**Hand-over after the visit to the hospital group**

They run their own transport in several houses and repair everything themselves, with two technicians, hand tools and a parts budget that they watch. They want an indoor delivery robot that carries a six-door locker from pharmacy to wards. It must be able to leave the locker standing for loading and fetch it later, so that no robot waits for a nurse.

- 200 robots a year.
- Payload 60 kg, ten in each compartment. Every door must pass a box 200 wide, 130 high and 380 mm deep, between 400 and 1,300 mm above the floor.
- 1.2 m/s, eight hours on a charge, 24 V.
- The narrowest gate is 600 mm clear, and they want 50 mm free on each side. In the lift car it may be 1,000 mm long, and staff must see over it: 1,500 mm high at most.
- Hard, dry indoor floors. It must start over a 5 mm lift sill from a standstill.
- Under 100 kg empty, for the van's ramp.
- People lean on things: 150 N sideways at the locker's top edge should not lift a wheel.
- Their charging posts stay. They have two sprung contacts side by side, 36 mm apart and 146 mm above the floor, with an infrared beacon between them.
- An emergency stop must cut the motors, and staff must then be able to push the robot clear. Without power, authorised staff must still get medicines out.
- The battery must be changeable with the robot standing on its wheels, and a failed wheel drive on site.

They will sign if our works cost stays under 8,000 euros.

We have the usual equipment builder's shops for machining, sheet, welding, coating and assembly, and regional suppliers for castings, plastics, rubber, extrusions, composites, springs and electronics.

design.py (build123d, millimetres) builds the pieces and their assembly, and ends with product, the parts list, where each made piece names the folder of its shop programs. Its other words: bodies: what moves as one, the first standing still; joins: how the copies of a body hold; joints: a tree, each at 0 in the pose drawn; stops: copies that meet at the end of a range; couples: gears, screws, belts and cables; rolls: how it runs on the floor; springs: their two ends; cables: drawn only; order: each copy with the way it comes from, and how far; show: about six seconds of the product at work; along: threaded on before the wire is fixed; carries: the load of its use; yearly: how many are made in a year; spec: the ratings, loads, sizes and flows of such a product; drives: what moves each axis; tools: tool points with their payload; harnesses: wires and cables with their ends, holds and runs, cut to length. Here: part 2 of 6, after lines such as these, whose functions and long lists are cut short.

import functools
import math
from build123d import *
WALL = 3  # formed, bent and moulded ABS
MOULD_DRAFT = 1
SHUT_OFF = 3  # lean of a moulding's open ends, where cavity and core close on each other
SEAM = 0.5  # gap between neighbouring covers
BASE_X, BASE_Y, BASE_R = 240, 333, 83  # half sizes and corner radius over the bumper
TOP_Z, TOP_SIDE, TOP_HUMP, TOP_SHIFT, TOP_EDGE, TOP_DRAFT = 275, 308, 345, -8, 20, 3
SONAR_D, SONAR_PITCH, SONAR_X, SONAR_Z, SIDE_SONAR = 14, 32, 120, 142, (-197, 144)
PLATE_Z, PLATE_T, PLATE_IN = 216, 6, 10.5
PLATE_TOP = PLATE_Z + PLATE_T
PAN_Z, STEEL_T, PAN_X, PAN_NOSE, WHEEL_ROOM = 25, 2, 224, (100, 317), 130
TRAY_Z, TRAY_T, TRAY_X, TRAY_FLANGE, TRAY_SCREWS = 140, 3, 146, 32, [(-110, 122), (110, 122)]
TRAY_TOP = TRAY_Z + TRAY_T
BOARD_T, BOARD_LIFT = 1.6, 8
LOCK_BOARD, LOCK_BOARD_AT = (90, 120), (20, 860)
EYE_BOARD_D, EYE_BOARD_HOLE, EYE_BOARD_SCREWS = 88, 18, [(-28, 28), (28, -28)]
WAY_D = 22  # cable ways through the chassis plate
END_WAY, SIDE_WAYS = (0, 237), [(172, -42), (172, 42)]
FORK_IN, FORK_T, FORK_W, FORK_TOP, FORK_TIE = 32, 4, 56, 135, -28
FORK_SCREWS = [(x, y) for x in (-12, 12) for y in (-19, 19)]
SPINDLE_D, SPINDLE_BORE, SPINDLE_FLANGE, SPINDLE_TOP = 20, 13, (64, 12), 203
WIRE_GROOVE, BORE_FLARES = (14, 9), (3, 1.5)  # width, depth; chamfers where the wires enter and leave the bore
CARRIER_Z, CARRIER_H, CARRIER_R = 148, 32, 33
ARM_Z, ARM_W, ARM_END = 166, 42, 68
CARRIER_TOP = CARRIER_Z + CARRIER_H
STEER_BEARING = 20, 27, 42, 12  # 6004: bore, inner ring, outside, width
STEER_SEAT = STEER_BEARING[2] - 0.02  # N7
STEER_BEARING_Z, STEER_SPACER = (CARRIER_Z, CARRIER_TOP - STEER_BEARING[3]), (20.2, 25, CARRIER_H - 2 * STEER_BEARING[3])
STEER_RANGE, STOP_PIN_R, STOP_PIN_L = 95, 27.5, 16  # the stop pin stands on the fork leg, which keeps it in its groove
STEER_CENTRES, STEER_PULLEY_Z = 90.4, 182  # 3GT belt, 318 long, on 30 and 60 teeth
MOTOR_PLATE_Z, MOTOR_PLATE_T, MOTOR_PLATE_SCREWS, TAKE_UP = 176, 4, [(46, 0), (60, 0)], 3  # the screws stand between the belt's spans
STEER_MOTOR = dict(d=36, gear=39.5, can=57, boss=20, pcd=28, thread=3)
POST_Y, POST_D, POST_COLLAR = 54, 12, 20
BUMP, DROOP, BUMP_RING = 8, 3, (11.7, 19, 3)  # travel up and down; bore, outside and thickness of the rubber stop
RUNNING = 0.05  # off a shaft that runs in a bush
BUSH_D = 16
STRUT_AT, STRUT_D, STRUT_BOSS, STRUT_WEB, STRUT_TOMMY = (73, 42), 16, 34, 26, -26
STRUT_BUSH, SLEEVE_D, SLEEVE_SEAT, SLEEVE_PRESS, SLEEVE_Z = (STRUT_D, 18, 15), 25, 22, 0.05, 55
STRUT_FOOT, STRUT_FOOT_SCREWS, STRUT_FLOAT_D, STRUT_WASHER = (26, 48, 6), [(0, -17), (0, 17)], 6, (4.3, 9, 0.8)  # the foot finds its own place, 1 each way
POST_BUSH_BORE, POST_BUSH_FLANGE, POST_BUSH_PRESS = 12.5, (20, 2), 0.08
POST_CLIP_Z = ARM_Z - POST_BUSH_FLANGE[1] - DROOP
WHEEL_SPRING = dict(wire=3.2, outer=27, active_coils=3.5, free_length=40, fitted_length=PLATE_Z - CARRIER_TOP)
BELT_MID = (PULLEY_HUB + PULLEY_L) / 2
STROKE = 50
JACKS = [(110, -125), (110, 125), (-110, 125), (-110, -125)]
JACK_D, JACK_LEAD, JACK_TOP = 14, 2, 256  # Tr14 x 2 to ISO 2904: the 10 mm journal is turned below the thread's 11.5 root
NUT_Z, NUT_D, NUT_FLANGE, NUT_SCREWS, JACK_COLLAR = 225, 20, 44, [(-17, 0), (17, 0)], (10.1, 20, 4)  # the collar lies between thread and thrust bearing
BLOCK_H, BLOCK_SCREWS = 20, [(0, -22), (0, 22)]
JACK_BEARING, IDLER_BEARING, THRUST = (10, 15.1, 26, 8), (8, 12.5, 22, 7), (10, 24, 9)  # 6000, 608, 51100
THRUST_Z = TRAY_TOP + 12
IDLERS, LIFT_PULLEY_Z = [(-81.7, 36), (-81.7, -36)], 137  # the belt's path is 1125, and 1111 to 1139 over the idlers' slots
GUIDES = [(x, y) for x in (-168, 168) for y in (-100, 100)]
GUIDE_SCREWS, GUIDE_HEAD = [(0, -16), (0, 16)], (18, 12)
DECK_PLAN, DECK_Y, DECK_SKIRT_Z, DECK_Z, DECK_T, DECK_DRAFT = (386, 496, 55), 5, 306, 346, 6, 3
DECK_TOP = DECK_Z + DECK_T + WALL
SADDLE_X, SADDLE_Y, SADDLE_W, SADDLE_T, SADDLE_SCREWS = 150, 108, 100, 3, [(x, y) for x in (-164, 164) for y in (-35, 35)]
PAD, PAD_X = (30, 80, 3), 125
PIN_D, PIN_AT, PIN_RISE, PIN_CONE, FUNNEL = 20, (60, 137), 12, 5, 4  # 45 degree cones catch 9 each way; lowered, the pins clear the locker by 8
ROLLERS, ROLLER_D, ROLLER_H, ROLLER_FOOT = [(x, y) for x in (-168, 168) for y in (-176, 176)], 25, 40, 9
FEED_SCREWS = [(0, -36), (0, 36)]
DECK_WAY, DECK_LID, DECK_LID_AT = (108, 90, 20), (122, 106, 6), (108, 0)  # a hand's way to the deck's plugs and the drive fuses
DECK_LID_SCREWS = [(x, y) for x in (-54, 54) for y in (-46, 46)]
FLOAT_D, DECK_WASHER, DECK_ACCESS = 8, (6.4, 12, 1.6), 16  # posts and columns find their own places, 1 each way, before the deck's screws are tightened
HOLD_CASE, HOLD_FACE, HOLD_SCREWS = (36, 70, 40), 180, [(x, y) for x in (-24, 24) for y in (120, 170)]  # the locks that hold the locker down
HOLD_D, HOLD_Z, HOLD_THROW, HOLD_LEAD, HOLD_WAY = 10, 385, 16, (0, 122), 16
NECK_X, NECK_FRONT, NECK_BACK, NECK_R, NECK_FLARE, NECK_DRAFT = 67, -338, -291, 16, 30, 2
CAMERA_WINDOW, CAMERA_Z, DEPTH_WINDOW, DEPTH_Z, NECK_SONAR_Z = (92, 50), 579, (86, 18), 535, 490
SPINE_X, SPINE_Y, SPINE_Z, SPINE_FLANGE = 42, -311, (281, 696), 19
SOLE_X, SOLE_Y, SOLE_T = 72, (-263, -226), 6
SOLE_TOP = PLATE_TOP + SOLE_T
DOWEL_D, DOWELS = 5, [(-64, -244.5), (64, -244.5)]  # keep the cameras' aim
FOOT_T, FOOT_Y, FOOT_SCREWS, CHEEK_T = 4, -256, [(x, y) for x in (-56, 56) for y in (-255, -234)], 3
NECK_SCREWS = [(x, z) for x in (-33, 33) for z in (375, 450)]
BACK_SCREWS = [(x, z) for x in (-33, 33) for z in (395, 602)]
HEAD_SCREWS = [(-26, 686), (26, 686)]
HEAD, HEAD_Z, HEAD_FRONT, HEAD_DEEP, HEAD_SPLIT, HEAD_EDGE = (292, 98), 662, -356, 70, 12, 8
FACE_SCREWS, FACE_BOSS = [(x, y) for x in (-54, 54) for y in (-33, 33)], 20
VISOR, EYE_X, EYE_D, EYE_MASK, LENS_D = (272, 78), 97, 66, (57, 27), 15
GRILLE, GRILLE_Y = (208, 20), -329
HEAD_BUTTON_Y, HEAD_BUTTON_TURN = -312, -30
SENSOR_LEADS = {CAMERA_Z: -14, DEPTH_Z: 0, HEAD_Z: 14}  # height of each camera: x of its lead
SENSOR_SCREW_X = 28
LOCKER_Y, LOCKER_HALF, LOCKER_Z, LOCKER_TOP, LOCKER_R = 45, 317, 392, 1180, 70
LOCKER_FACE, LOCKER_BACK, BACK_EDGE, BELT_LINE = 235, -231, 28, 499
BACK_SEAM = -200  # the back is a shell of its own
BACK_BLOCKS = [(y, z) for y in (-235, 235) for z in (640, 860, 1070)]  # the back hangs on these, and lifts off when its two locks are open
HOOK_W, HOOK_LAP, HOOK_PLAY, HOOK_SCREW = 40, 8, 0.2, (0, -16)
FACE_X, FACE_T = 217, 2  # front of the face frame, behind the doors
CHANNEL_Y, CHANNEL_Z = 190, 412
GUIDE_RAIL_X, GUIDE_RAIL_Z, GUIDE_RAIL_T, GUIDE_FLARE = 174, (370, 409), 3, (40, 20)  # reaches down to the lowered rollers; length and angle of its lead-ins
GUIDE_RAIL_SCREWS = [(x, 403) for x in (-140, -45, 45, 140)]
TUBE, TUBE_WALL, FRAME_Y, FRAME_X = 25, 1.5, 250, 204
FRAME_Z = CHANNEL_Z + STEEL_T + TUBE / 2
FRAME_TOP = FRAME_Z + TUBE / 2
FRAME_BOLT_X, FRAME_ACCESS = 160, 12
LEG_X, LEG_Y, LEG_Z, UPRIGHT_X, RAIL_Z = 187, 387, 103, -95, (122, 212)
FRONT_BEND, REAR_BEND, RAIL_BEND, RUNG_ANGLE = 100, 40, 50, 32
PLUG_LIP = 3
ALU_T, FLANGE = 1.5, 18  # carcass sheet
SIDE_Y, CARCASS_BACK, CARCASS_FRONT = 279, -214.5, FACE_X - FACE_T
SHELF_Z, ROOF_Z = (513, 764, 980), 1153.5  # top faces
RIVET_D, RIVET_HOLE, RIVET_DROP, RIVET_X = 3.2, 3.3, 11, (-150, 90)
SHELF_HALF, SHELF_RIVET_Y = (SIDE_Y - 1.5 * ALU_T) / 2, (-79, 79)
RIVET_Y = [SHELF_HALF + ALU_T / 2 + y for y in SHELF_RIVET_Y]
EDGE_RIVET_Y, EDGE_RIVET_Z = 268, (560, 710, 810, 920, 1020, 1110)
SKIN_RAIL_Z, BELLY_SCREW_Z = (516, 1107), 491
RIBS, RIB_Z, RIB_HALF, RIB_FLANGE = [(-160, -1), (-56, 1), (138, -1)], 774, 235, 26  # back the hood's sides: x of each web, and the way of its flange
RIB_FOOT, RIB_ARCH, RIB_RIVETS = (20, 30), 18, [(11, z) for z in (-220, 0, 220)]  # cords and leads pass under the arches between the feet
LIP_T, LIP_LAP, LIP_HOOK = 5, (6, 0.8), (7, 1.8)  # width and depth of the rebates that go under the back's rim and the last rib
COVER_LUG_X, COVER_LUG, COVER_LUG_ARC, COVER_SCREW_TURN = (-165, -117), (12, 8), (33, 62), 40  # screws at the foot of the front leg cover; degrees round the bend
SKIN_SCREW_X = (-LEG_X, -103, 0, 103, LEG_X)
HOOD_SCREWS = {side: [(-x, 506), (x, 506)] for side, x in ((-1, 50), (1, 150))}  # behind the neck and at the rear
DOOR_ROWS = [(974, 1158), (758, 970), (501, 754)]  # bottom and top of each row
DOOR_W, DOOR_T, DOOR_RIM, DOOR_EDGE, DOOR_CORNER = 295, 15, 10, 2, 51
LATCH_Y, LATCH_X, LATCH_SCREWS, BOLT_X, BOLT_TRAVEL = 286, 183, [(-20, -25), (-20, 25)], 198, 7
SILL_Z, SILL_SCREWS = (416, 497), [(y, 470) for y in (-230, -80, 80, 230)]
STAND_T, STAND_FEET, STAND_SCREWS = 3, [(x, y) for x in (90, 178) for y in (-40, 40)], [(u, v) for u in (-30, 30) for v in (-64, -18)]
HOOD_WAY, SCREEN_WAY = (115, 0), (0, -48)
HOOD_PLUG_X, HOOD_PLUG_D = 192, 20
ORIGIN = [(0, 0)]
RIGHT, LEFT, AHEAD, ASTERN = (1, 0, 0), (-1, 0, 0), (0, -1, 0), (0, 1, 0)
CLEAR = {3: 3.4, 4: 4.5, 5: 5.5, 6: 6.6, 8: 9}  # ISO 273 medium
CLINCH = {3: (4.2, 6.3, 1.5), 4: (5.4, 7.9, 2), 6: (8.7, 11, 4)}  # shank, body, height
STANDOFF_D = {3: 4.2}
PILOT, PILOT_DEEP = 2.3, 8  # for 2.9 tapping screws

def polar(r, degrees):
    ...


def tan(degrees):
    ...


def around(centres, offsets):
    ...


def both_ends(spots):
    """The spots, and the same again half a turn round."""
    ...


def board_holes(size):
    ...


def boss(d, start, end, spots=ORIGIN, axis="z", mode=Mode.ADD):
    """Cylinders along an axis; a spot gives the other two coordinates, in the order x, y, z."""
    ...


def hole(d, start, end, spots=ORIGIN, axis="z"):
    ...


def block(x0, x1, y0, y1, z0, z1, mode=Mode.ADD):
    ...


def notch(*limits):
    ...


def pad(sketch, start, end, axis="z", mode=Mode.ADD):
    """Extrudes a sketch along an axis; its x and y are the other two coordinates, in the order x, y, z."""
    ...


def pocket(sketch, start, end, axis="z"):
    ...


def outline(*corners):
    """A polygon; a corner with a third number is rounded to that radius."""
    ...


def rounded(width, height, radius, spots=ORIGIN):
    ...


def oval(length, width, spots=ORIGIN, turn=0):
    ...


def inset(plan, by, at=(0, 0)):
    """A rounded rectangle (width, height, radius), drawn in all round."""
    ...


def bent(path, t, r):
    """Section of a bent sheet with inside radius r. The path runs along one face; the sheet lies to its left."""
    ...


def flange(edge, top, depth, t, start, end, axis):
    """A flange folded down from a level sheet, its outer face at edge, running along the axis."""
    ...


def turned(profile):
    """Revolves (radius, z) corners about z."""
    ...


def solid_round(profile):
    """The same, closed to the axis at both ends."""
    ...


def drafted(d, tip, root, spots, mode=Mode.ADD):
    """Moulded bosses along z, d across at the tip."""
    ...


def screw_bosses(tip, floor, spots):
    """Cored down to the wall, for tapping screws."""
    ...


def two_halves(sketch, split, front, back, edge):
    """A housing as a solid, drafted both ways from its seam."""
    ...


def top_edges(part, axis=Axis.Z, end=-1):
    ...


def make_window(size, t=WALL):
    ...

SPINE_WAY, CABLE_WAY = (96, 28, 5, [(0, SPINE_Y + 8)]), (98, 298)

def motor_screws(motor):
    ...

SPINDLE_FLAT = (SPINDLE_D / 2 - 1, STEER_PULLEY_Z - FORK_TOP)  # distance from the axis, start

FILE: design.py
def spindle_profile():
    r, rim, h = SPINDLE_D / 2, SPINDLE_FLANGE[0] / 2, SPINDLE_FLANGE[1]
    seat, clip, top = CARRIER_Z - FORK_TOP, CARRIER_TOP - FORK_TOP, SPINDLE_TOP - FORK_TOP
    bore, (low, high) = SPINDLE_BORE / 2, BORE_FLARES
    return [(bore + low, 0), (rim - 0.5, 0), (rim, 0.5), (rim, h - 0.5), (rim - 0.5, h), (12.5, h), (12.5, seat), (r, seat),
            (r, clip), (9.5, clip), (9.5, clip + 1.3), (r, clip + 1.3),  # groove to DIN 471
            (r, top - 1), (r - 0.6, top), (bore + high, top), (bore, top - 2 * high), (bore, WIRE_GROOVE[1] + low), (bore + low, WIRE_GROOVE[1])]


def make_steering_spindle():
    with BuildPart() as spindle:
        turned(spindle_profile())
        pocket(oval(50, WIRE_GROOVE[0], [(20, 0)]), 0, WIRE_GROOVE[1])  # leads the hub motor's wires into the bore
        hole(5, 0, SPINDLE_FLANGE[1], FORK_SCREWS)
        hole(4, 0, SPINDLE_FLANGE[1], [(-STOP_PIN_R, 0)])
        notch(SPINDLE_FLAT[0], SPINDLE_D, -10, 10, SPINDLE_FLAT[1], SPINDLE_TOP)  # flat for the pulley's set screw
    return spindle.part


def carrier_plan(arms=True):
    """The bearings' hub and the strut's boss on a web; above them, arms for the springs and the motor."""
    with BuildSketch() as plan:
        Circle(CARRIER_R)
        SlotArc(Edge.make_line((0, 0), STRUT_AT), STRUT_WEB)
        with Locations(STRUT_AT):
            Circle(STRUT_BOSS / 2)
        if arms:
            SlotCenterToCenter(2 * POST_Y, 30, rotation=90)
            add(outline((0, -ARM_W / 2), (ARM_END, -ARM_W / 2, 4), (ARM_END, STRUT_AT[1]), (0, 0)))
        for by in (10, -10):  # rounds the inside corners
            offset(amount=by)
    return plan.sketch


def stop_groove():
    with BuildSketch() as groove:
        SlotArc(CenterArc((0, 0), STOP_PIN_R, 179 - STEER_RANGE, 2 * STEER_RANGE + 2), 5)
    return groove.sketch


CLIP_T, CLIP_GROOVE, STOP_DEPTH = 1.75, (44.5, 1.85), 4
CARRIER_GROOVES = STEER_BEARING[3], CARRIER_H - STEER_BEARING[3] - CLIP_GROOVE[1]  # each bearing is pressed in against a circlip
STEER_MOTOR_SCREWS = around([(STEER_CENTRES, 0)], motor_screws(STEER_MOTOR))


def make_wheel_carrier():
    with BuildPart() as carrier:
        pad(carrier_plan(arms=False), 0, ARM_Z - CARRIER_Z)
        pad(carrier_plan(), ARM_Z - CARRIER_Z, CARRIER_H)
        hole(STEER_SEAT, 0, CARRIER_H)
        hole(SLEEVE_SEAT, 0, CARRIER_H, [STRUT_AT])  # H7
        hole(BUSH_D, 0, CARRIER_H, both_ends([(0, POST_Y)]))  # H7
        chamfer([e for face in carrier.faces().filter_by(Axis.Z) for wire in face.inner_wires() for e in wire.edges() if face.normal_at().Z < 0 or e.radius > SLEEVE_D / 2], 0.4)  # lead-ins
        for z in CARRIER_GROOVES:
            hole(CLIP_GROOVE[0], z, z + CLIP_GROOVE[1])  # to DIN 472
        pocket(stop_groove(), 0, STOP_DEPTH)
        notch(CARRIER_R, STRUT_AT[0] + STRUT_BOSS, -ARM_W, STRUT_AT[1] + STRUT_BOSS, MOTOR_PLATE_Z - CARRIER_Z, CARRIER_H)  # seat of the motor plate
        hole(5, ARM_Z - CARRIER_Z, CARRIER_H, MOTOR_PLATE_SCREWS)
    return carrier.part


def make_bearing_spacer():
    return make_ring(*STEER_SPACER)


def post_bush_profile():
    r, (flange_d, flange_t), high = (BUSH_D + POST_BUSH_PRESS) / 2, POST_BUSH_FLANGE, CARRIER_TOP - ARM_Z - 1
    return [(r - 0.4, high), (r, high - 1), (r, 0), (flange_d / 2, 0), (flange_d / 2, -flange_t)]


def make_carrier_bush():
    with BuildPart() as bush:
        solid_round(post_bush_profile())
        hole(POST_BUSH_BORE, -CARRIER_H, CARRIER_H)
    return bush.part


SLEEVE_L, SLEEVE_SHOULDER = MOTOR_PLATE_Z - SLEEVE_Z, CARRIER_Z - SLEEVE_Z
SLEEVE_OUTSIDE = [(SLEEVE_SEAT / 2 - 0.4, SLEEVE_L), *[((SLEEVE_SEAT + SLEEVE_PRESS) / 2, z) for z in (SLEEVE_L - 1.5, SLEEVE_SHOULDER)], (SLEEVE_D / 2, SLEEVE_SHOULDER), (SLEEVE_D / 2, 0)]
SLEEVE_BORE = [(STRUT_BUSH[1] / 2 + lead, z) for lead, z in ((0.4, 0), (0, 1), (0, SLEEVE_L - 1), (0.4, SLEEVE_L))]  # H7


def make_strut_sleeve():
    with BuildPart() as sleeve:
        turned(SLEEVE_OUTSIDE + SLEEVE_BORE)
    return sleeve.part


STRUT_L = PLATE_Z - PAN_Z
STRUT_PROFILE = [((STRUT_D - RUNNING) / 2 - lead, z) for lead, z in ((0.6, 0), (0, -2), (0, -STRUT_L))]


def make_strut():
    with BuildPart() as strut:
        solid_round(STRUT_PROFILE)
        tapped_end()
        tapped_end(-STRUT_L, 1)
        hole(TOMMY_D, -STRUT_D, STRUT_D, [(0, STRUT_TOMMY)], "x")
    return strut.part


def make_strut_foot():
    with BuildPart() as foot:
        pad(rounded(*STRUT_FOOT), -STEEL_T, 0)
        hole(CLEAR[6], -STEEL_T, 0)
        hole(STRUT_FLOAT_D, -STEEL_T, 0, STRUT_FOOT_SCREWS)
    return foot.part


def make_motor_plate():
    """Slides on the carrier's arm to tension the belt."""
    heel, toe, half, slot = CARRIER_R + TAKE_UP + 1, STEER_CENTRES + 20, ARM_W / 2, MOTOR_PLATE_SCREWS[1][0] + TAKE_UP
    with BuildPart() as plate:
        pad(outline((heel, -half, 3), (toe, -half, 16), (toe, half, 16), (heel, half, 3)), 0, MOTOR_PLATE_T)
        pocket(oval(slot + CLEAR[5], CLEAR[5], [(slot / 2, 0)]), 0, MOTOR_PLATE_T)
        hole(STEER_MOTOR["boss"] + 0.2, 0, MOTOR_PLATE_T, [(STEER_CENTRES, 0)])
        hole(CLEAR[3], 0, MOTOR_PLATE_T, STEER_MOTOR_SCREWS)
    return plate.part


def wheel_post_profile():
    r, collar, clip = (POST_D - RUNNING) / 2, CARRIER_TOP + BUMP + BUMP_RING[2] - PLATE_Z, POST_CLIP_Z - PLATE_Z
    return [(POST_COLLAR / 2 - 0.5, 0), (POST_COLLAR / 2, -0.5), (POST_COLLAR / 2, collar), (r, collar),
            (r, clip), (5.75, clip), (5.75, clip - 1.1), (r, clip - 1.1),  # groove to DIN 471
            (r, clip - 9), (r - 0.6, clip - 10)]


END_TAP = 6, 14, 19  # thread, its depth, depth of the core hole
WHEEL_POST_TOMMY = POST_CLIP_Z - PLATE_Z - 5.5


def tapped_end(face=0, way=-1):
    hole(END_TAP[0], face, face + way * END_TAP[1])
    hole(END_TAP[0] - 1, face, face + way * END_TAP[2])


def make_wheel_post():
    with BuildPart() as post:
        solid_round(wheel_post_profile())
        tapped_end()
        hole(TOMMY_D, -POST_D, POST_D, [(0, WHEEL_POST_TOMMY)], "x")
    return post.part


def make_bump_ring():
    return make_ring(*BUMP_RING)


def make_wheel_spring():
    return make_ring(WHEEL_SPRING["outer"] - 2 * WHEEL_SPRING["wire"], WHEEL_SPRING["outer"], WHEEL_SPRING["fitted_length"])


# ================================================================ lift and deck
FOOT_H = 5  # flange of blocks, columns and housings
TOMMY_D, COLUMN_TOMMY, POST_TOMMY = 3, -27, PLATE_Z - DECK_Z - GUIDE_HEAD[1] / 2  # cross holes for the pin spanner that holds a round piece
BLOCK_OUTSIDE = [(16.5, BLOCK_H), (17, BLOCK_H - 0.5), (17, FOOT_H), (28, FOOT_H), (28, 0)]
BLOCK_SEAT = [(13.4, 0), (13, 0.4), (13, JACK_BEARING[3]), (8.5, JACK_BEARING[3])]  # 26 H7
BLOCK_POCKET = [(12.6, BLOCK_H), (12.2, BLOCK_H - 0.4), (12.2, THRUST_Z - TRAY_TOP), (8.5, THRUST_Z - TRAY_TOP)]  # for the thrust bearing


def make_bearing_block():
    with BuildPart() as housing:
        turned(BLOCK_OUTSIDE + BLOCK_SEAT + BLOCK_POCKET[::-1])
        hole(CLEAR[4], 0, FOOT_H, BLOCK_SCREWS)
    return housing.part


def make_jack_collar():
    return make_ring(*JACK_COLLAR)


COLUMN_H, COLUMN_BORES = DECK_Z - NUT_Z - 5, [(NUT_D + 0.1, 21), (JACK_D + 1, 82)]  # diameter, depth
COLUMN_OUTSIDE = [(12, 0), (12.5, -0.5), (12.5, FOOT_H - COLUMN_H), (NUT_FLANGE / 2, FOOT_H - COLUMN_H), (NUT_FLANGE / 2, -COLUMN_H)]


def make_lift_column():
    with BuildPart() as column:
        solid_round(COLUMN_OUTSIDE)
        for d, depth in COLUMN_BORES:
            hole(d, -COLUMN_H, depth - COLUMN_H)
        tapped_end()
        hole(CLEAR[4], -COLUMN_H, FOOT_H - COLUMN_H, NUT_SCREWS)
        hole(TOMMY_D, -NUT_D, NUT_D, [(0, COLUMN_TOMMY)], "x")
    return column.part


GUIDE_H = DECK_Z - STROKE - PLATE_TOP  # the lowered deck rests on the guides
GUIDE_OUTSIDE = [(11, GUIDE_H), (11.5, GUIDE_H - 0.5), (11.5, FOOT_H), (21, FOOT_H), (21, 0)]
GUIDE_BORE = [(BUSH_D / 2 + 0.4, 0), (BUSH_D / 2, 0.4), (BUSH_D / 2, GUIDE_H - 0.4), (BUSH_D / 2 + 0.4, GUIDE_H)]  # H7


def make_guide_housing():
    with BuildPart() as housing:
        turned(GUIDE_OUTSIDE + GUIDE_BORE)
        hole(CLEAR[4], 0, FOOT_H, GUIDE_SCREWS)
    return housing.part


def guide_post_profile():
    r, neck, rim = (POST_D - RUNNING) / 2, PLATE_Z - DECK_Z, GUIDE_HEAD[0] / 2
    return [(r - 0.6, 0), (r, -1), (r, neck), (rim, neck), (rim, neck - GUIDE_HEAD[1])]


def make_guide_post():
    with BuildPart() as post:
        solid_round(guide_post_profile())
        tapped_end()
        hole(TOMMY_D, -POST_D, POST_D, [(0, POST_TOMMY)], "x")
    return post.part


IDLER_DROP = TRAY_Z - LIFT_PULLEY_Z + BELT_MID - IDLER_BEARING[3] / 2
STUD, RELIEF = 11, (4.4, 2)  # length of the M6 studs; their relief's diameter and width


def stud(way):
    """Profile of an M6 stud from its tip to its shoulder at z = 0."""
    return [(2.4, way * STUD), (3, way * (STUD - 0.6)), (3, way * RELIEF[1]), (RELIEF[0] / 2, way * RELIEF[1]), (RELIEF[0] / 2, 0)]


def journal(shoulder, length, way):
    """Profile of an 8 mm journal from its shoulder to its tip, with a groove to DIN 471."""
    return [(r, shoulder + way * z) for r, z in ((4, 0), (4, length), (3.8, length), (3.8, length + 0.9), (4, length + 0.9), (4, length + 2.5), (3.5, length + 3))]


IDLER_JOURNAL = journal(-IDLER_DROP, IDLER_BEARING[3], -1)


def make_idler_stud():
    with BuildPart() as axle:
        solid_round(stud(1) + [(6, 0), (6, -IDLER_DROP)] + IDLER_JOURNAL)
    return axle.part


SADDLE_FEET = around(both_ends([(0, SADDLE_Y)]), SADDLE_SCREWS)
DECK_TAPPED = {4: SADDLE_FEET + FEED_SCREWS + both_ends(HOLD_SCREWS), 6: ROLLERS}
LID_TAPPED = around([DECK_LID_AT], DECK_LID_SCREWS)
DECK_SCREWS, DECK_LEADS = JACKS + GUIDES, both_ends([HOLD_LEAD]) + ORIGIN


def make_deck_plate():
    with BuildPart() as plate:
        pad(inset(DECK_PLAN, 9, (0, DECK_Y)), 0, DECK_T)
        pocket(rounded(52, 150, 20, both_ends([(-60, 135), (60, 135)])), 0, DECK_T)
        hole(HOLD_WAY, 0, DECK_T, DECK_LEADS)
        for thread, spots in DECK_TAPPED.items():
            hole(thread, 0, DECK_T, spots)
        hole(FLOAT_D, 0, DECK_T, DECK_SCREWS)
        pocket(rounded(*DECK_WAY, [DECK_LID_AT]), 0, DECK_T)
        hole(4, 0, DECK_T, LID_TAPPED)
    return plate.part


@functools.cache
def deck_body(wall=0, past=0):
    with BuildPart() as body:
        extrude(Pos(0, 0, DECK_SKIRT_Z - past) * inset(DECK_PLAN, wall - past * tan(DECK_DRAFT), (0, DECK_Y)), amount=DECK_TOP - DECK_SKIRT_Z - wall + past, taper=DECK_DRAFT)
        fillet(top_edges(body), 6 - wall)
    return body.part


def make_deck_cover():
    with BuildPart() as cover:
        add(deck_body())
        add(deck_body(WALL, 2), mode=Mode.SUBTRACT)
        for thread, spots in DECK_TAPPED.items():
            hole(CLEAR[thread], DECK_Z, DECK_TOP, spots)
        hole(WAY_D, DECK_Z, DECK_TOP, ORIGIN + both_ends([HOLD_LEAD]))
        hole(DECK_ACCESS, DECK_Z, DECK_TOP, DECK_SCREWS)  # under the saddles: the deck comes off whole
        notch(-CABLE_WAY[0] / 2, CABLE_WAY[0] / 2, -260, -220, DECK_SKIRT_Z, DECK_Z)  # clears the neck's cables
        pocket(inset(DECK_LID, -SEAM, DECK_LID_AT), DECK_Z, DECK_TOP)
    return cover.part


def make_deck_lid():
    with BuildPart() as lid:
        pad(rounded(*DECK_LID), -WALL, 0)
        hole(CLEAR[4], -WALL, 0, DECK_LID_SCREWS)
    return lid.part


SADDLE_H = CHANNEL_Z - PAD[2] - DECK_TOP


def make_saddle():
    foot, (x, y) = SADDLE_X + 26, GUIDES[-1]
    with BuildPart() as saddle:
        pad(bent([(foot, SADDLE_T), (SADDLE_X, SADDLE_T), (SADDLE_X, SADDLE_H), (-SADDLE_X, SADDLE_H), (-SADDLE_X, SADDLE_T), (-foot, SADDLE_T)], SADDLE_T, SADDLE_T), -SADDLE_W / 2, SADDLE_W / 2, "y")
        hole(CLEAR[4], 0, SADDLE_T, SADDLE_SCREWS)
        pocket(oval(2 * (foot - x) + DECK_ACCESS, DECK_ACCESS, [(-foot, y - SADDLE_Y), (foot, y - SADDLE_Y)]), 0, SADDLE_T)  # clears the guide posts' screws
        hole(CLEAR[6], 0, SADDLE_H, [(PIN_AT[0], PIN_AT[1] - SADDLE_Y)])
    return saddle.part


def make_saddle_pad():
    with BuildPart() as rubber:
        pad(rounded(PAD[0], PAD[1], 4), -PAD[2], 0)
    return rubber.part


PIN_NOSE = [(PIN_D / 2 - PIN_CONE, PAD[2] + PIN_RISE), (PIN_D / 2, PAD[2] + PIN_RISE - PIN_CONE), (PIN_D / 2, 0)]
POST_FOOT, ROLLER_JOURNAL = [(13, 0), (13, ROLLER_FOOT - 2), (11, ROLLER_FOOT)], journal(ROLLER_FOOT, ROLLER_H + 0.3, 1)
ROLLER_OUTSIDE, ROLLER_BORE = [(ROLLER_D / 2 - 2, ROLLER_H), (ROLLER_D / 2, ROLLER_H - 2), (ROLLER_D / 2, 0)], 8.2
TOMMY_Z = 3.5


def make_docking_pin():
    with BuildPart() as pin:
        solid_round(stud(-1) + PIN_NOSE[::-1])
    return pin.part


def make_roller_post():
    with BuildPart() as post:
        solid_round(stud(-1) + POST_FOOT + ROLLER_JOURNAL)
        hole(TOMMY_D, -POST_FOOT[0][0], POST_FOOT[0][0], [(0, TOMMY_Z)], "y")  # for the pin spanner that tightens it
    return post.part


def make_guide_roller():
    with BuildPart() as roller:
        solid_round(ROLLER_OUTSIDE)
        hole(ROLLER_BORE, 0, ROLLER_H)
    return roller.part


# ================================================================ neck and head
def make_neck_sole():
    with BuildPart() as sole:
        pad(rounded(2 * SOLE_X, SOLE_Y[1] - SOLE_Y[0], 4, [(0, sum(SOLE_Y) / 2)]), 0, SOLE_T)
        pocket(oval(2 * WAY_D, WAY_D, [(0, WAY_D / 2 - END_WAY[1])], 90), 0, SOLE_T)
        hole(CLEAR[6], 0, SOLE_T, FOOT_SCREWS)
        hole(DOWEL_D + 0.1, 0, SOLE_T, DOWELS)
    return sole.part


def make_neck_foot():
    with BuildPart() as foot:
        pad(bent([(SPINE_Y - 6, SPINE_Z[0] - FOOT_T), (FOOT_Y, SPINE_Z[0] - FOOT_T), (FOOT_Y, SOLE_TOP)], FOOT_T, FOOT_T), -SPINE_X - CHEEK_T, SPINE_X + CHEEK_T, "x")
    return foot.part


def make_neck_cheek():  # braces the spine and its foot against a push on the head
    riser, toe, arm, sole, top = FOOT_Y + FOOT_T, SOLE_Y[1], SPINE_Z[0], SOLE_TOP, CABLE_WAY[1] - 4
    front, back = SPINE_Y + 2 * STEEL_T, SPINE_Y + SPINE_FLANGE
    with BuildPart() as cheek:
        pad(outline((front, arm), (riser, arm, 6), (riser, sole + 5), (riser + 5, sole), (toe, sole), (toe, sole + 8), (toe - 9, sole + 24), (toe - 9, top, 12),
                    (riser - 16, top, 10), (back, arm + 40), (front, arm + 40)), 0, CHEEK_T, "x")
    return cheek.part


CAMERA_SCREWS, CAMERA_DEEP = [(x, z) for z in SENSOR_LEADS for x in (-SENSOR_SCREW_X, SENSOR_SCREW_X)], 16
SPINE_TIE_Z, SPINE_WIRE_WAY = (356, 430), (-20, 631)


def make_neck_spine():
    back, web = SPINE_Y + SPINE_FLANGE, (SPINE_Y, SPINE_Y + STEEL_T)
    with BuildPart() as spine:
        pad(bent([(-SPINE_X, back), (-SPINE_X, SPINE_Y), (SPINE_X, SPINE_Y), (SPINE_X, back)], STEEL_T, STEEL_T), *SPINE_Z)
        hole(CLEAR[3], *web, NECK_SCREWS + HEAD_SCREWS, "y")
        hole(CLINCH[3][0], *web, CAMERA_SCREWS, "y")
        hole(STANDOFF_D[3], *web, BACK_SCREWS, "y")
        pocket(rounded(13, 18, 2, [(x, z) for z, x in SENSOR_LEADS.items()]), *web, "y")
        pocket(rounded(56, 30, 5, [(0, NECK_SONAR_Z - 10)]), *web, "y")  # for the ultrasonic sensor's lead
        pocket(rounded(26, 16, 5, [SPINE_WIRE_WAY]), *web, "y")
        pocket(oval(8, 3, [(x, z) for x in (-32, -21, -7, 7, 21) for z in SPINE_TIE_Z], 90), *web, "y")  # bridges for cable ties
    return spine.part


NECK_ROOT, FLARE_END, NECK_CHIN = TOP_HUMP + NECK_FLARE, 68, 14
NECK_TOP = HEAD_Z - HEAD[1] / 2 + 0.5  # at the back, where the head's drafted underside is highest


@functools.cache
def neck_body(wall=0):
    """The neck as a solid, flaring sideways at its foot; z looks ahead from the spine, y is up."""
    front, back = SPINE_Y - NECK_FRONT - wall, SPINE_Y - NECK_BACK - wall
    flare = math.degrees(math.acos((polar(NECK_FLARE, FLARE_END)[0] + wall) / (NECK_FLARE + wall)))
    foot, top, lean = NECK_ROOT - polar(NECK_FLARE + wall, flare)[1] - NECK_CHIN - wall, NECK_TOP + wall, (front - back + 2) * tan(SHUT_OFF)
    def section(degrees):
        out, down = polar(NECK_FLARE + wall, degrees)
        half = NECK_X + NECK_FLARE - out
        nose = half - (front - back) * tan(NECK_DRAFT)
        return Plane.XZ.offset(down - NECK_ROOT) * outline((-half, back), (half, back), (nose, front, NECK_R - wall), (-nose, front, NECK_R - wall))
    with BuildPart() as body:
        loft([section(flare * k / 5) for k in range(6)])
        extrude(section(0), amount=top - NECK_ROOT, dir=ASTERN)
        extrude(section(flare), amount=NECK_CHIN + wall + lean, dir=AHEAD)
        pad(outline((foot, front + 1), (foot - lean, back - 1), (top, back - 1), (top - lean, front + 1)), -BASE_X, BASE_X, "x", Mode.INTERSECT)  # both open ends lean
    return body.part


def make_neck_shell():
    front, back = SPINE_Y - NECK_FRONT, SPINE_Y - NECK_BACK - 1
    fall, nose = (front - back) * tan(0.6), SPINE_Y + BASE_Y - TOP_SHIFT - 0.7
    with BuildPart() as neck:
        add(neck_body())
        add(neck_body(WALL), mode=Mode.SUBTRACT)
        screw_bosses(0, front - WALL, NECK_SCREWS)
        pocket(outline((TOP_Z, nose), (TOP_HUMP + 0.2, nose - (TOP_HUMP - TOP_Z) * tan(TOP_DRAFT), TOP_EDGE), (TOP_HUMP + 0.2 + fall, back), (TOP_Z, back)), -BASE_X, BASE_X, "x")  # sits on the top cover
        pocket(oval(*CAMERA_WINDOW, [(0, CAMERA_Z)]), front - 6, front)
        pocket(oval(*DEPTH_WINDOW, [(0, DEPTH_Z)]), front - 6, front)
        hole(SONAR_D + 0.4, front - 6, front, [(side * SONAR_PITCH / 2, NECK_SONAR_Z) for side in (-1, 1)])
    return neck.part


def make_neck_back():
    toe = NECK_X + NECK_FLARE - polar(NECK_FLARE, FLARE_END)[0]
    with BuildPart() as panel:
        block(-toe, toe, 0, WALL, TOP_HUMP + SEAM, NECK_ROOT)
        hole(2 * NECK_FLARE, 0, WALL, [(side * (NECK_X + NECK_FLARE), NECK_ROOT) for side in (-1, 1)], "y")
        block(-NECK_X, NECK_X, 0, WALL, NECK_ROOT, NECK_TOP - SEAM)
        hole(CLEAR[3], 0, WALL, BACK_SCREWS, "y")
    return panel.part


def make_camera_window():
    return make_window(CAMERA_WINDOW)


def make_depth_window():
    return make_window(DEPTH_WINDOW)


EYES = [(-EYE_X, 0), (EYE_X, 0)]
EYE_BOARD_DEEP = 16  # behind the head's face
HEAD_WALL = Location((0, HEAD[1] / 2, -HEAD_SPLIT), (-90 - MOULD_DRAFT, 0, 0))  # on top at the seam: z points out of the wall, y to the back
GRILLE_PLACE = HEAD_WALL * Pos(0, GRILLE_Y - HEAD_FRONT - HEAD_SPLIT, 0)
HEAD_BUTTON = Pos(EYE_X, 0, 0) * Rot(0, 0, HEAD_BUTTON_TURN - 90) * HEAD_WALL * Pos(0, HEAD_BUTTON_Y - HEAD_FRONT - HEAD_SPLIT, 0)
BUTTON_WALL, GRILLE_T = 4, 1.5
GRILLE_HOLES, GRILLE_EYES, GRILLE_EYE_D, SPEAKER_X = both_ends([(x, 0) for x in range(16, 72, 11)]), both_ends([(90, 0)]), 9, 22
HEAD_WAY = (92, 34, 3, [(0, HEAD_FRONT - SPINE_Y - 3)])  # the spine and wires come up here


@functools.cache
def head_body(wall=0):
    """z looks out of the face, y is up."""
    return two_halves(oval(HEAD[0] - 2 * wall, HEAD[1] - 2 * wall), -HEAD_SPLIT, -wall, wall - HEAD_DEEP, HEAD_EDGE - wall)


@functools.cache
def head_outside():
    with BuildPart() as body:
        add(head_body())
        pocket(oval(*VISOR), -WALL, 0)
        drafted(7, -FACE_BOSS - WALL, -HEAD_DEEP, FACE_SCREWS, Mode.SUBTRACT)  # screw wells
    return body.part

def make_head_shell():
    with BuildPart() as room:
        add(head_body(WALL))
        drafted(12, -FACE_BOSS, -HEAD_DEEP, FACE_SCREWS, Mode.SUBTRACT)
        with Locations(HEAD_BUTTON):
            Box(30, 2 * HEAD_DEEP, 2 * BUTTON_WALL, mode=Mode.SUBTRACT)  # flat for the button's nut
    with BuildPart() as head:
        add(head_outside())
        add(room.part, mode=Mode.SUBTRACT)
        split(bisect_by=Plane.XY.offset(-HEAD_SPLIT - 0.2), keep=Keep.BOTTOM)
        hole(CLEAR[3], -FACE_BOSS - WALL, -FACE_BOSS, FACE_SCREWS)
        screw_bosses(HEAD_FRONT - SPINE_Y - STEEL_T, WALL - HEAD_DEEP, [(x, z - HEAD_Z) for x, z in HEAD_SCREWS])
        pocket(rounded(*HEAD_WAY), -HEAD[1] / 2, 7 - HEAD[1] / 2, "y")
        extrude(GRILLE_PLACE * oval(*GRILLE), amount=GRILLE_T, both=True, mode=Mode.SUBTRACT)
        extrude(GRILLE_PLACE * oval(12, 5, GRILLE_HOLES, 90), amount=-WALL - 1, mode=Mode.SUBTRACT)
        with Locations(HEAD_BUTTON):
            Cylinder(6.1, 3 * BUTTON_WALL, mode=Mode.SUBTRACT)
    return head.part


def make_head_face():
    floor = -WALL - 2.5
    with BuildPart() as face:
        add(head_body())
        add(head_body(WALL), mode=Mode.SUBTRACT)
        split(bisect_by=Plane.XY.offset(-HEAD_SPLIT), keep=Keep.TOP)
        pad(oval(VISOR[0] + 8, VISOR[1] + 8), floor, -1)
        pocket(oval(*VISOR), -WALL, 0)
        hole(EYE_D + 4.6, floor, 0, EYES)
        screw_bosses(-FACE_BOSS, floor, FACE_SCREWS)
        screw_bosses(BOARD_T - EYE_BOARD_DEEP, -WALL - 1.2, around(EYES, EYE_BOARD_SCREWS))
    return face.part


def make_visor():
    with BuildPart() as visor:
        add(make_window((VISOR[0] - 0.3, VISOR[1] - 0.3)))
        hole(EYE_D + 0.2, -WALL, 0, EYES)
    return visor.part


EYE_FLANGE, EYE_T = EYE_D + 4, 5


def make_eye_ring():
    """Light guide: an outer and an inner ring on one web."""
    with BuildPart() as ring:
        boss(EYE_D, -WALL, 0)
        boss(EYE_FLANGE, -EYE_T, -WALL)
        hole(LENS_D + 1, -EYE_T, 0)
        add(Pos(0, 0, -2) * make_ring(EYE_MASK[1], EYE_MASK[0], 2), mode=Mode.SUBTRACT)
    return ring.part


def make_eye_mask():
    return make_ring(EYE_MASK[1] + 0.3, EYE_MASK[0] - 0.3, 2)


def make_head_grille():
    with BuildPart() as grille:
        add(make_window((GRILLE[0] - 0.3, GRILLE[1] - 0.3), GRILLE_T))
        pocket(oval(12, 4, GRILLE_HOLES, 90), -GRILLE_T, 0)
        hole(GRILLE_EYE_D, -GRILLE_T, 0, GRILLE_EYES)
    return grille.part


# ================================================================ locker frame
def tube_along(path, radius):
    """A bent round tube through the corners of its centre line."""
    with BuildPart() as tube:
        with BuildLine() as line:
            FilletPolyline(*path, radius=radius)
        with BuildSketch(Plane(path[0], z_dir=Vector(path[1]) - Vector(path[0]))):
            Circle(TUBE / 2)
            Circle(TUBE / 2 - TUBE_WALL, mode=Mode.SUBTRACT)
        sweep(path=line.wire())
    return tube.part


FRONT_REACH = LEG_Y + LOCKER_Y - FRAME_Y - TUBE / 2  # from the floor frame out to the legs
REAR_REACH = LEG_Y - LOCKER_Y - FRAME_Y - TUBE / 2
COPE_BACK = 6  # a coped end stops this far short of the other tube's axis
FRONT_LEG = [(0, FRONT_REACH, FRAME_Z), (0, 0, FRAME_Z), (0, 0, LEG_Z)]
UPRIGHT = [(0, FRONT_REACH, FRAME_Z), (0, 0, FRAME_Z), (0, 0, RAIL_Z[1] + COPE_BACK)]
FRONT_RAIL = [(COPE_BACK - LEG_X, 0, RAIL_Z[1]), (LEG_X, 0, RAIL_Z[1]), (LEG_X, 0, LEG_Z)]
REAR_LEG = [(0, -REAR_REACH, FRAME_Z), (0, 0, FRAME_Z), (0, 0, LEG_Z)]
COPE_D = TUBE + 0.4
RUNG_SPAN, RUNG_COPE = LEG_X + UPRIGHT_X, TUBE + 1


def make_front_leg():
    return tube_along(FRONT_LEG, FRONT_BEND)


def make_rear_leg():
    return tube_along(REAR_LEG, REAR_BEND)


def make_front_upright():
    with BuildPart() as upright:
        add(tube_along(UPRIGHT, FRONT_BEND))
        hole(COPE_D, -TUBE, TUBE, [(0, RAIL_Z[1])], "x")
    return upright.part


def make_front_rail():
    with BuildPart() as rail:
        add(tube_along(FRONT_RAIL, RAIL_BEND))
        hole(COPE_D, RAIL_Z[1] - TUBE, RAIL_Z[1] + TUBE, [(-LEG_X, 0)])
    return rail.part


def make_cross_rail(span=2 * LEG_X, cope=COPE_D):
    with BuildPart() as rail:
        boss(TUBE, COPE_BACK - span / 2, span / 2 - COPE_BACK, axis="x")
        hole(TUBE - 2 * TUBE_WALL, -span, span, axis="x")
        hole(cope, -TUBE, TUBE, both_ends([(span / 2, 0)]))
    return rail.part


def make_rung():
    return make_cross_rail(RUNG_SPAN, RUNG_COPE)


PLUG_R = TUBE / 2 - TUBE_WALL - 0.15
PLUG_PROFILE = [(PLUG_R - 1, 15), (PLUG_R, 14), (PLUG_R, 0), (TUBE / 2, 0), (TUBE / 2, -PLUG_LIP)]


def make_castor_plug():
    with BuildPart() as plug:
        solid_round(PLUG_PROFILE)
        hole(10, -PLUG_LIP, TUBE)  # M10 for the castor's stem
    return plug.part


def square_tube(half):
    with BuildPart() as tube:
        pad(rounded(TUBE, TUBE, 3) - inset((TUBE, TUBE, 3), TUBE_WALL), -half, half, "x")
    return tube.part


def make_frame_end():
    with BuildPart() as tube:
        add(square_tube(FRAME_X))
        hole(CLEAR[6], 0, TUBE, both_ends([(FRAME_BOLT_X, 0)]))
        hole(FRAME_ACCESS, -TUBE, 0, both_ends([(FRAME_BOLT_X, 0)]))  # the bolt's head and its key pass the lower wall
    return tube.part


def make_frame_beam():
    return square_tube(FRAME_Y - TUBE / 2)


SOCKET_SPIGOT, SOCKET_SCREWS = 56, [polar(34, a) for a in (90, 210, 330)]


def make_dock_plate():
    """The channel under the locker that the deck runs into."""
    y = CHANNEL_Y + GUIDE_RAIL_T
    with BuildPart() as plate:
        pad(bent([(-y, LOCKER_Z + 4), (-y, CHANNEL_Z), (y, CHANNEL_Z), (y, LOCKER_Z + 4)], STEEL_T, STEEL_T), BACK_SEAM, CARCASS_FRONT - 1, "x")
        hole(CLINCH[4][0], -y - STEEL_T, y + STEEL_T, GUIDE_RAIL_SCREWS, "y")
        hole(SOCKET_SPIGOT + 0.3, CHANNEL_Z, FRAME_Z, both_ends([PIN_AT]))
        hole(CLEAR[3], CHANNEL_Z, FRAME_Z, around(both_ends([PIN_AT]), SOCKET_SCREWS))
        pocket(rounded(31, 59, 2), CHANNEL_Z, FRAME_Z)
        hole(CLEAR[4], CHANNEL_Z, FRAME_Z, FEED_SCREWS)
    return plate.part


def make_guide_rail():  # the deck's rollers run along it, and a lock's bolt shoots into its slot
    x, (run, out) = GUIDE_RAIL_X, polar(*GUIDE_FLARE)
    with BuildPart() as rail:
        pad(bent([(-x - run, out), (-x, 0), (x, 0), (x + run, out)], GUIDE_RAIL_T, GUIDE_RAIL_T), *GUIDE_RAIL_Z)
        for way in (-1, 1):
            notch(way * (x - 12), way * BASE_X, 0, 2 * out, LOCKER_Z - 2, CHANNEL_Z)  # the lead-ins pass under the belly
        hole(CLEAR[4], 0, GUIDE_RAIL_T, GUIDE_RAIL_SCREWS, "y")
        pocket(oval(HOLD_D + 8, HOLD_D + 2, [(0, HOLD_Z)]), 0, GUIDE_RAIL_T, "y")
    return rail.part


SOCKET_H, SOCKET_R = 14, PIN_D / 2 + 0.25
SOCKET_OUTSIDE = [(SOCKET_SPIGOT / 2, 0), (SOCKET_SPIGOT / 2, STEEL_T), (39, STEEL_T), (39, SOCKET_H)]
SOCKET_FUNNEL = [(SOCKET_R + FUNNEL, 0), (SOCKET_R, FUNNEL), (SOCKET_R, SOCKET_H)]


def make_docking_socket():
    with BuildPart() as socket:
        turned(SOCKET_OUTSIDE + SOCKET_FUNNEL[::-1])
        hole(PILOT, STEEL_T, SOCKET_H, SOCKET_SCREWS)
    return socket.part


# ================================================================ carcass: y from the middle of the locker
SHELF_RIVETS = [(x, z - RIVET_DROP) for z in SHELF_Z for x in RIVET_X]
SIDE_RIVETS = SHELF_RIVETS + [(x, ROOF_Z - RIVET_DROP) for x in RIVET_X]
RAIL_RIVETS = [(x, z + RIVET_DROP - ALU_T) for z in SKIN_RAIL_Z for x in (-120, 0, 120)]
RIB_HOLES = [(x - way * u, RIB_Z + v) for x, way in RIBS for u, v in RIB_RIVETS]
END_RIVETS = [(side * y, z - RIVET_DROP) for z in (*SHELF_Z, ROOF_Z) for y in RIVET_Y for side in (-1, 1)] + [(side * EDGE_RIVET_Y, z) for z in EDGE_RIVET_Z for side in (-1, 1)]
CHECK_RIVETS = [(side * RIVET_Y[1], z - RIVET_DROP) for z in (ROOF_Z, *SHELF_Z[:0:-1]) for side in (-1, 1)]  # one above each door
DIVIDER_TOP_RIVETS = [(x, RIVET_DROP) for x in RIVET_X]
ROW_MIDS = [(low + high) / 2 for low, high in DOOR_ROWS]
BUSH_FLANGE = 1
HINGE_EARS = [(z, way) for low, high in DOOR_ROWS for z, way in ((low + DOOR_RIM + BUSH_FLANGE + 0.5, 1), (high - DOOR_RIM - BUSH_FLANGE, -1))]
HINGE_RIVET = (7, 16)
HINGE_RIVETS = [(side * HINGE_RIVET[0], z + way * HINGE_RIVET[1]) for z, way in HINGE_EARS for side in (-1, 1)]
LATCH_HOLES = around([(LATCH_X, z) for z in ROW_MIDS], LATCH_SCREWS)
FEED_WAY = (-40, 464)


def make_side_wall(side=-1):
    y, t = side * SIDE_Y, ALU_T
    path = [(CARCASS_FRONT, y - side * FLANGE), (CARCASS_FRONT, y), (CARCASS_BACK, y), (CARCASS_BACK, y - side * FLANGE)]
    foot = [(y - side * 44, FRAME_TOP), (y, FRAME_TOP), (y, FRAME_TOP + 10)]
    with BuildPart() as wall:
        pad(bent(path[::side], t, t), FRAME_TOP + 5, ROOF_Z)
        pad(bent(foot[::side], t, t), -FRAME_X, FRAME_X, "x")
        hole(CLINCH[6][0], FRAME_TOP, FRAME_TOP + t, [(x, side * FRAME_Y) for x in (-FRAME_BOLT_X, FRAME_BOLT_X)])
        hole(RIVET_HOLE, y, y - side * t, SIDE_RIVETS + RAIL_RIVETS + RIB_HOLES, "y")
        hole(RIVET_HOLE, CARCASS_BACK, CARCASS_FRONT, [(side * EDGE_RIVET_Y, z) for z in EDGE_RIVET_Z], "x")
        pocket(oval(CLEAR[4] + 3, CLEAR[4], LATCH_HOLES), y, y - side * t, "y")  # each latch is set to its striker
        if side > 0:
            hole(CLINCH[3][0], y, y - t, around([LOCK_BOARD_AT], board_holes(LOCK_BOARD)), "y")
            hole(20, y, y - t, [FEED_WAY], "y")
    return wall.part


def make_board_wall():
    return make_side_wall(1)


def make_shelf(half=SHELF_HALF, rivets=SHELF_RIVET_Y):
    t = ALU_T
    with BuildPart() as shelf:
        block(CARCASS_BACK + 3 * t, CARCASS_FRONT - 3 * t, 3 * t - half, half - 3 * t, -t, 0)
        for edge in (-half, half):
            flange(edge, 0, FLANGE, t, CARCASS_BACK + 3 * t, CARCASS_FRONT - 3 * t, "x")
        for edge in (CARCASS_BACK, CARCASS_FRONT):
            flange(edge, 0, FLANGE, t, 20 - half, half - 20, "y")
        hole(RIVET_HOLE, -half, half, [(x, -RIVET_DROP) for x in RIVET_X], "y")
        hole(RIVET_HOLE, CARCASS_BACK, CARCASS_FRONT, [(y, -RIVET_DROP) for y in rivets], "x")
    return shelf.part


def make_roof():
    with BuildPart() as roof:
        add(make_shelf(SIDE_Y - ALU_T, [side * y for y in RIVET_Y for side in (-1, 1)]))
        hole(RIVET_HOLE, -ALU_T, 0, DIVIDER_TOP_RIVETS)
        hole(CLEAR[4], -ALU_T, 0, STAND_FEET)
    return roof.part


def make_divider():
    t = ALU_T
    with BuildPart() as divider:
        pad(bent([(FLANGE, ROOF_Z - t), (-t / 2, ROOF_Z - t), (-t / 2, SHELF_Z[0] - FLANGE)], t, t), CARCASS_BACK + 3.5, CARCASS_FRONT - 3.5, "x")
        hole(RIVET_HOLE, -t, t, SHELF_RIVETS, "y")
        hole(RIVET_HOLE, ROOF_Z - 2 * t, ROOF_Z, DIVIDER_TOP_RIVETS)
    return divider.part


def make_back_wall():
    low = SHELF_Z[0] - FLANGE
    with BuildPart() as wall:
        pad(rounded(2 * SIDE_Y, ROOF_Z - low, 4, [(0, (ROOF_Z + low) / 2)]), -ALU_T, 0, "x")
        hole(RIVET_HOLE, -ALU_T, 0, END_RIVETS, "x")
        hole(CLEAR[3], -ALU_T, 0, around(BACK_BLOCKS, [HOOK_SCREW]), "x")
    return wall.part


LOCKER_PLAN, LOCKER_MID = (2 * LOCKER_HALF, LOCKER_TOP - LOCKER_Z, LOCKER_R), (LOCKER_TOP + LOCKER_Z) / 2


def make_face_frame():
    with BuildPart() as frame:
        pad(inset(LOCKER_PLAN, WALL + 0.4, (0, LOCKER_MID)), -FACE_T, 0, "x")
        notch(-FACE_T, 0, -CHANNEL_Y - LOCKER_Y, CHANNEL_Y - LOCKER_Y, LOCKER_Z, CHANNEL_Z)
        for floor, ceiling in zip(SHELF_Z, (*SHELF_Z[1:], ROOF_Z)):
            low, high = floor + 1, ceiling - FLANGE - 1
            pocket(rounded(236, high - low, 6, [(y, (low + high) / 2) for y in (-142, 142)]), -FACE_T, 0, "x")
        pocket(rounded(20, 8, 2, [(y, z) for y in (-LATCH_Y, LATCH_Y) for z in ROW_MIDS]), -FACE_T, 0, "x")
        hole(RIVET_HOLE, -FACE_T, 0, END_RIVETS + HINGE_RIVETS, "x")
        hole(CLEAR[3], -FACE_T, 0, SILL_SCREWS, "x")
    return frame.part


RAIL_REACH = LOCKER_HALF - WALL - SIDE_Y


def make_skin_rail():
    """A Z that carries the skin; y points out from the carcass."""
    with BuildPart() as rail:
        pad(bent([(RAIL_REACH, -34), (RAIL_REACH, 0), (ALU_T, 0), (ALU_T, FLANGE - ALU_T)], ALU_T, ALU_T), -LEG_X - 8, LEG_X + 8, "x")
        hole(RIVET_HOLE, 0, ALU_T, [(x, z - SKIN_RAIL_Z[0]) for x, z in RAIL_RIVETS[:3]], "y")
        hole(CLINCH[3][0], RAIL_REACH - ALU_T, RAIL_REACH, around([(0, -SKIN_RAIL_Z[0])], [(x, BELLY_SCREW_Z) for x in SKIN_SCREW_X] + HOOD_SCREWS[-1] + HOOD_SCREWS[1]), "y")
        hole(20, -ALU_T, 0, [(FEED_WAY[0], RAIL_REACH / 2)])
    return rail.part


def make_hood_rib():
    """An upright Z on three feet; y points out from the carcass."""
    (wide, high), (_, pitch) = RIB_FOOT, RIB_RIVETS[-1]
    with BuildPart() as rib:
        pad(bent([(-RIB_FLANGE, RAIL_REACH - ALU_T), (-ALU_T, RAIL_REACH - ALU_T), (-ALU_T, 0), (wide, 0)], ALU_T, ALU_T), -RIB_HALF, RIB_HALF)
        pocket(rounded(2 * RIB_ARCH, pitch - high, 6, both_ends([(0, pitch / 2)])), -ALU_T, wide, "x")
        hole(RIVET_HOLE, 0, ALU_T, RIB_RIVETS, "y")
    return rib.part


# ================================================================ skin of the locker: y from its middle
HOOD_PLUG = Location((HOOD_PLUG_X, LOCKER_R - LOCKER_HALF, LOCKER_TOP - LOCKER_R), (45, 0, 0)) * Pos(0, 0, LOCKER_R)


def make_locker_hood():
    with BuildPart() as hood:
        pad(bent([(LOCKER_HALF, BELT_LINE + SEAM), (LOCKER_HALF, LOCKER_TOP), (-LOCKER_HALF, LOCKER_TOP), (-LOCKER_HALF, BELT_LINE + SEAM)], WALL, LOCKER_R - WALL), BACK_SEAM, FACE_X, "x")
        hole(CLEAR[4], ROOF_Z, LOCKER_TOP, STAND_FEET)
        hole(20, ROOF_Z, LOCKER_TOP, [HOOD_WAY])
        for side, screws in HOOD_SCREWS.items():
            hole(CLEAR[3], side * SIDE_Y, side * LOCKER_HALF, screws, "y")
        with Locations(HOOD_PLUG):
            Cylinder(HOOD_PLUG_D / 2, 4 * WALL, mode=Mode.SUBTRACT)
    return hood.part


LIP_X = BACK_SEAM - LIP_LAP[0], RIBS[0][0] - RIB_FLANGE - 1 + LIP_HOOK[0]


def make_hood_lip():  # bonded inside the hood's rear edge, which it holds level with rib and back
    with BuildPart() as lip:
        block(*LIP_X, -LIP_T, 0, -RIB_HALF, RIB_HALF)
        notch(LIP_X[0], BACK_SEAM, -LIP_LAP[1], 0, -RIB_HALF, RIB_HALF)
        notch(LIP_X[1] - LIP_HOOK[0], LIP_X[1], -LIP_HOOK[1], 0, -RIB_HALF, RIB_HALF)
    return lip.part


def belly_section(side):
    path = [(side * (CHANNEL_Y + GUIDE_RAIL_T + 2 * STEEL_T) - LOCKER_Y, LOCKER_Z), (side * LOCKER_HALF, LOCKER_Z), (side * LOCKER_HALF, BELT_LINE - SEAM)]
    return bent(path[::side], WALL, LOCKER_R - WALL)


def belly_sector(side, degrees):
    """All of a belly panel from its top edge to so many degrees round its bend."""
    y, z = LOCKER_HALF - LOCKER_R, LOCKER_Z + LOCKER_R
    u, v = polar(2 * LOCKER_R, -degrees)
    return outline((side * y, z), (side * (y + u), z + v), (side * (y + u), BELT_LINE), (side * y, BELT_LINE))


LEG_SLOT, LEG_COVER = 48, 17  # degrees round the bend
FRONT_SLOTS = [(BACK_SEAM, UPRIGHT_X + 14)]
REAR_SLOTS = [(BACK_SEAM, 14 - LEG_X), (LEG_X - 14, LEG_X + 14)]


def make_belly(side, slots):
    with BuildPart() as belly:
        pad(belly_section(side), BACK_SEAM, FACE_X, "x")
        hole(CLEAR[3], side * SIDE_Y, side * LOCKER_HALF, [(x, BELLY_SCREW_Z) for x in BELLY_SCREWS[side]], "y")
        for slot in slots:
            pocket(belly_sector(side, LEG_SLOT), *slot, "x")
    return belly.part


BELLY_SCREWS = {-1: (0, LEG_X), 1: SKIN_SCREW_X[1:4]}
SKIN_SCREWS = {side: [(x, BELLY_SCREW_Z) for x in row] + HOOD_SCREWS[side] for side, row in ((-1, SKIN_SCREW_X[:2] + BELLY_SCREWS[-1]), (1, SKIN_SCREW_X))}


def make_front_belly():
    return make_belly(-1, FRONT_SLOTS)


def make_rear_belly():
    return make_belly(1, REAR_SLOTS)


def make_leg_cover(side, start, end, screws):
    with BuildPart() as cover:
        pad(belly_section(side) & belly_sector(side, LEG_COVER), start, end, "x")
        hole(CLEAR[3], side * SIDE_Y, side * LOCKER_HALF, [(x, BELLY_SCREW_Z) for x in screws], "y")
    return cover.part


BELLY_BEND, COVER_SCREW = Pos(0, LOCKER_R - LOCKER_HALF, LOCKER_Z + LOCKER_R), Rot(90 + COVER_SCREW_TURN, 0, 0) * Pos(0, 0, LOCKER_R)
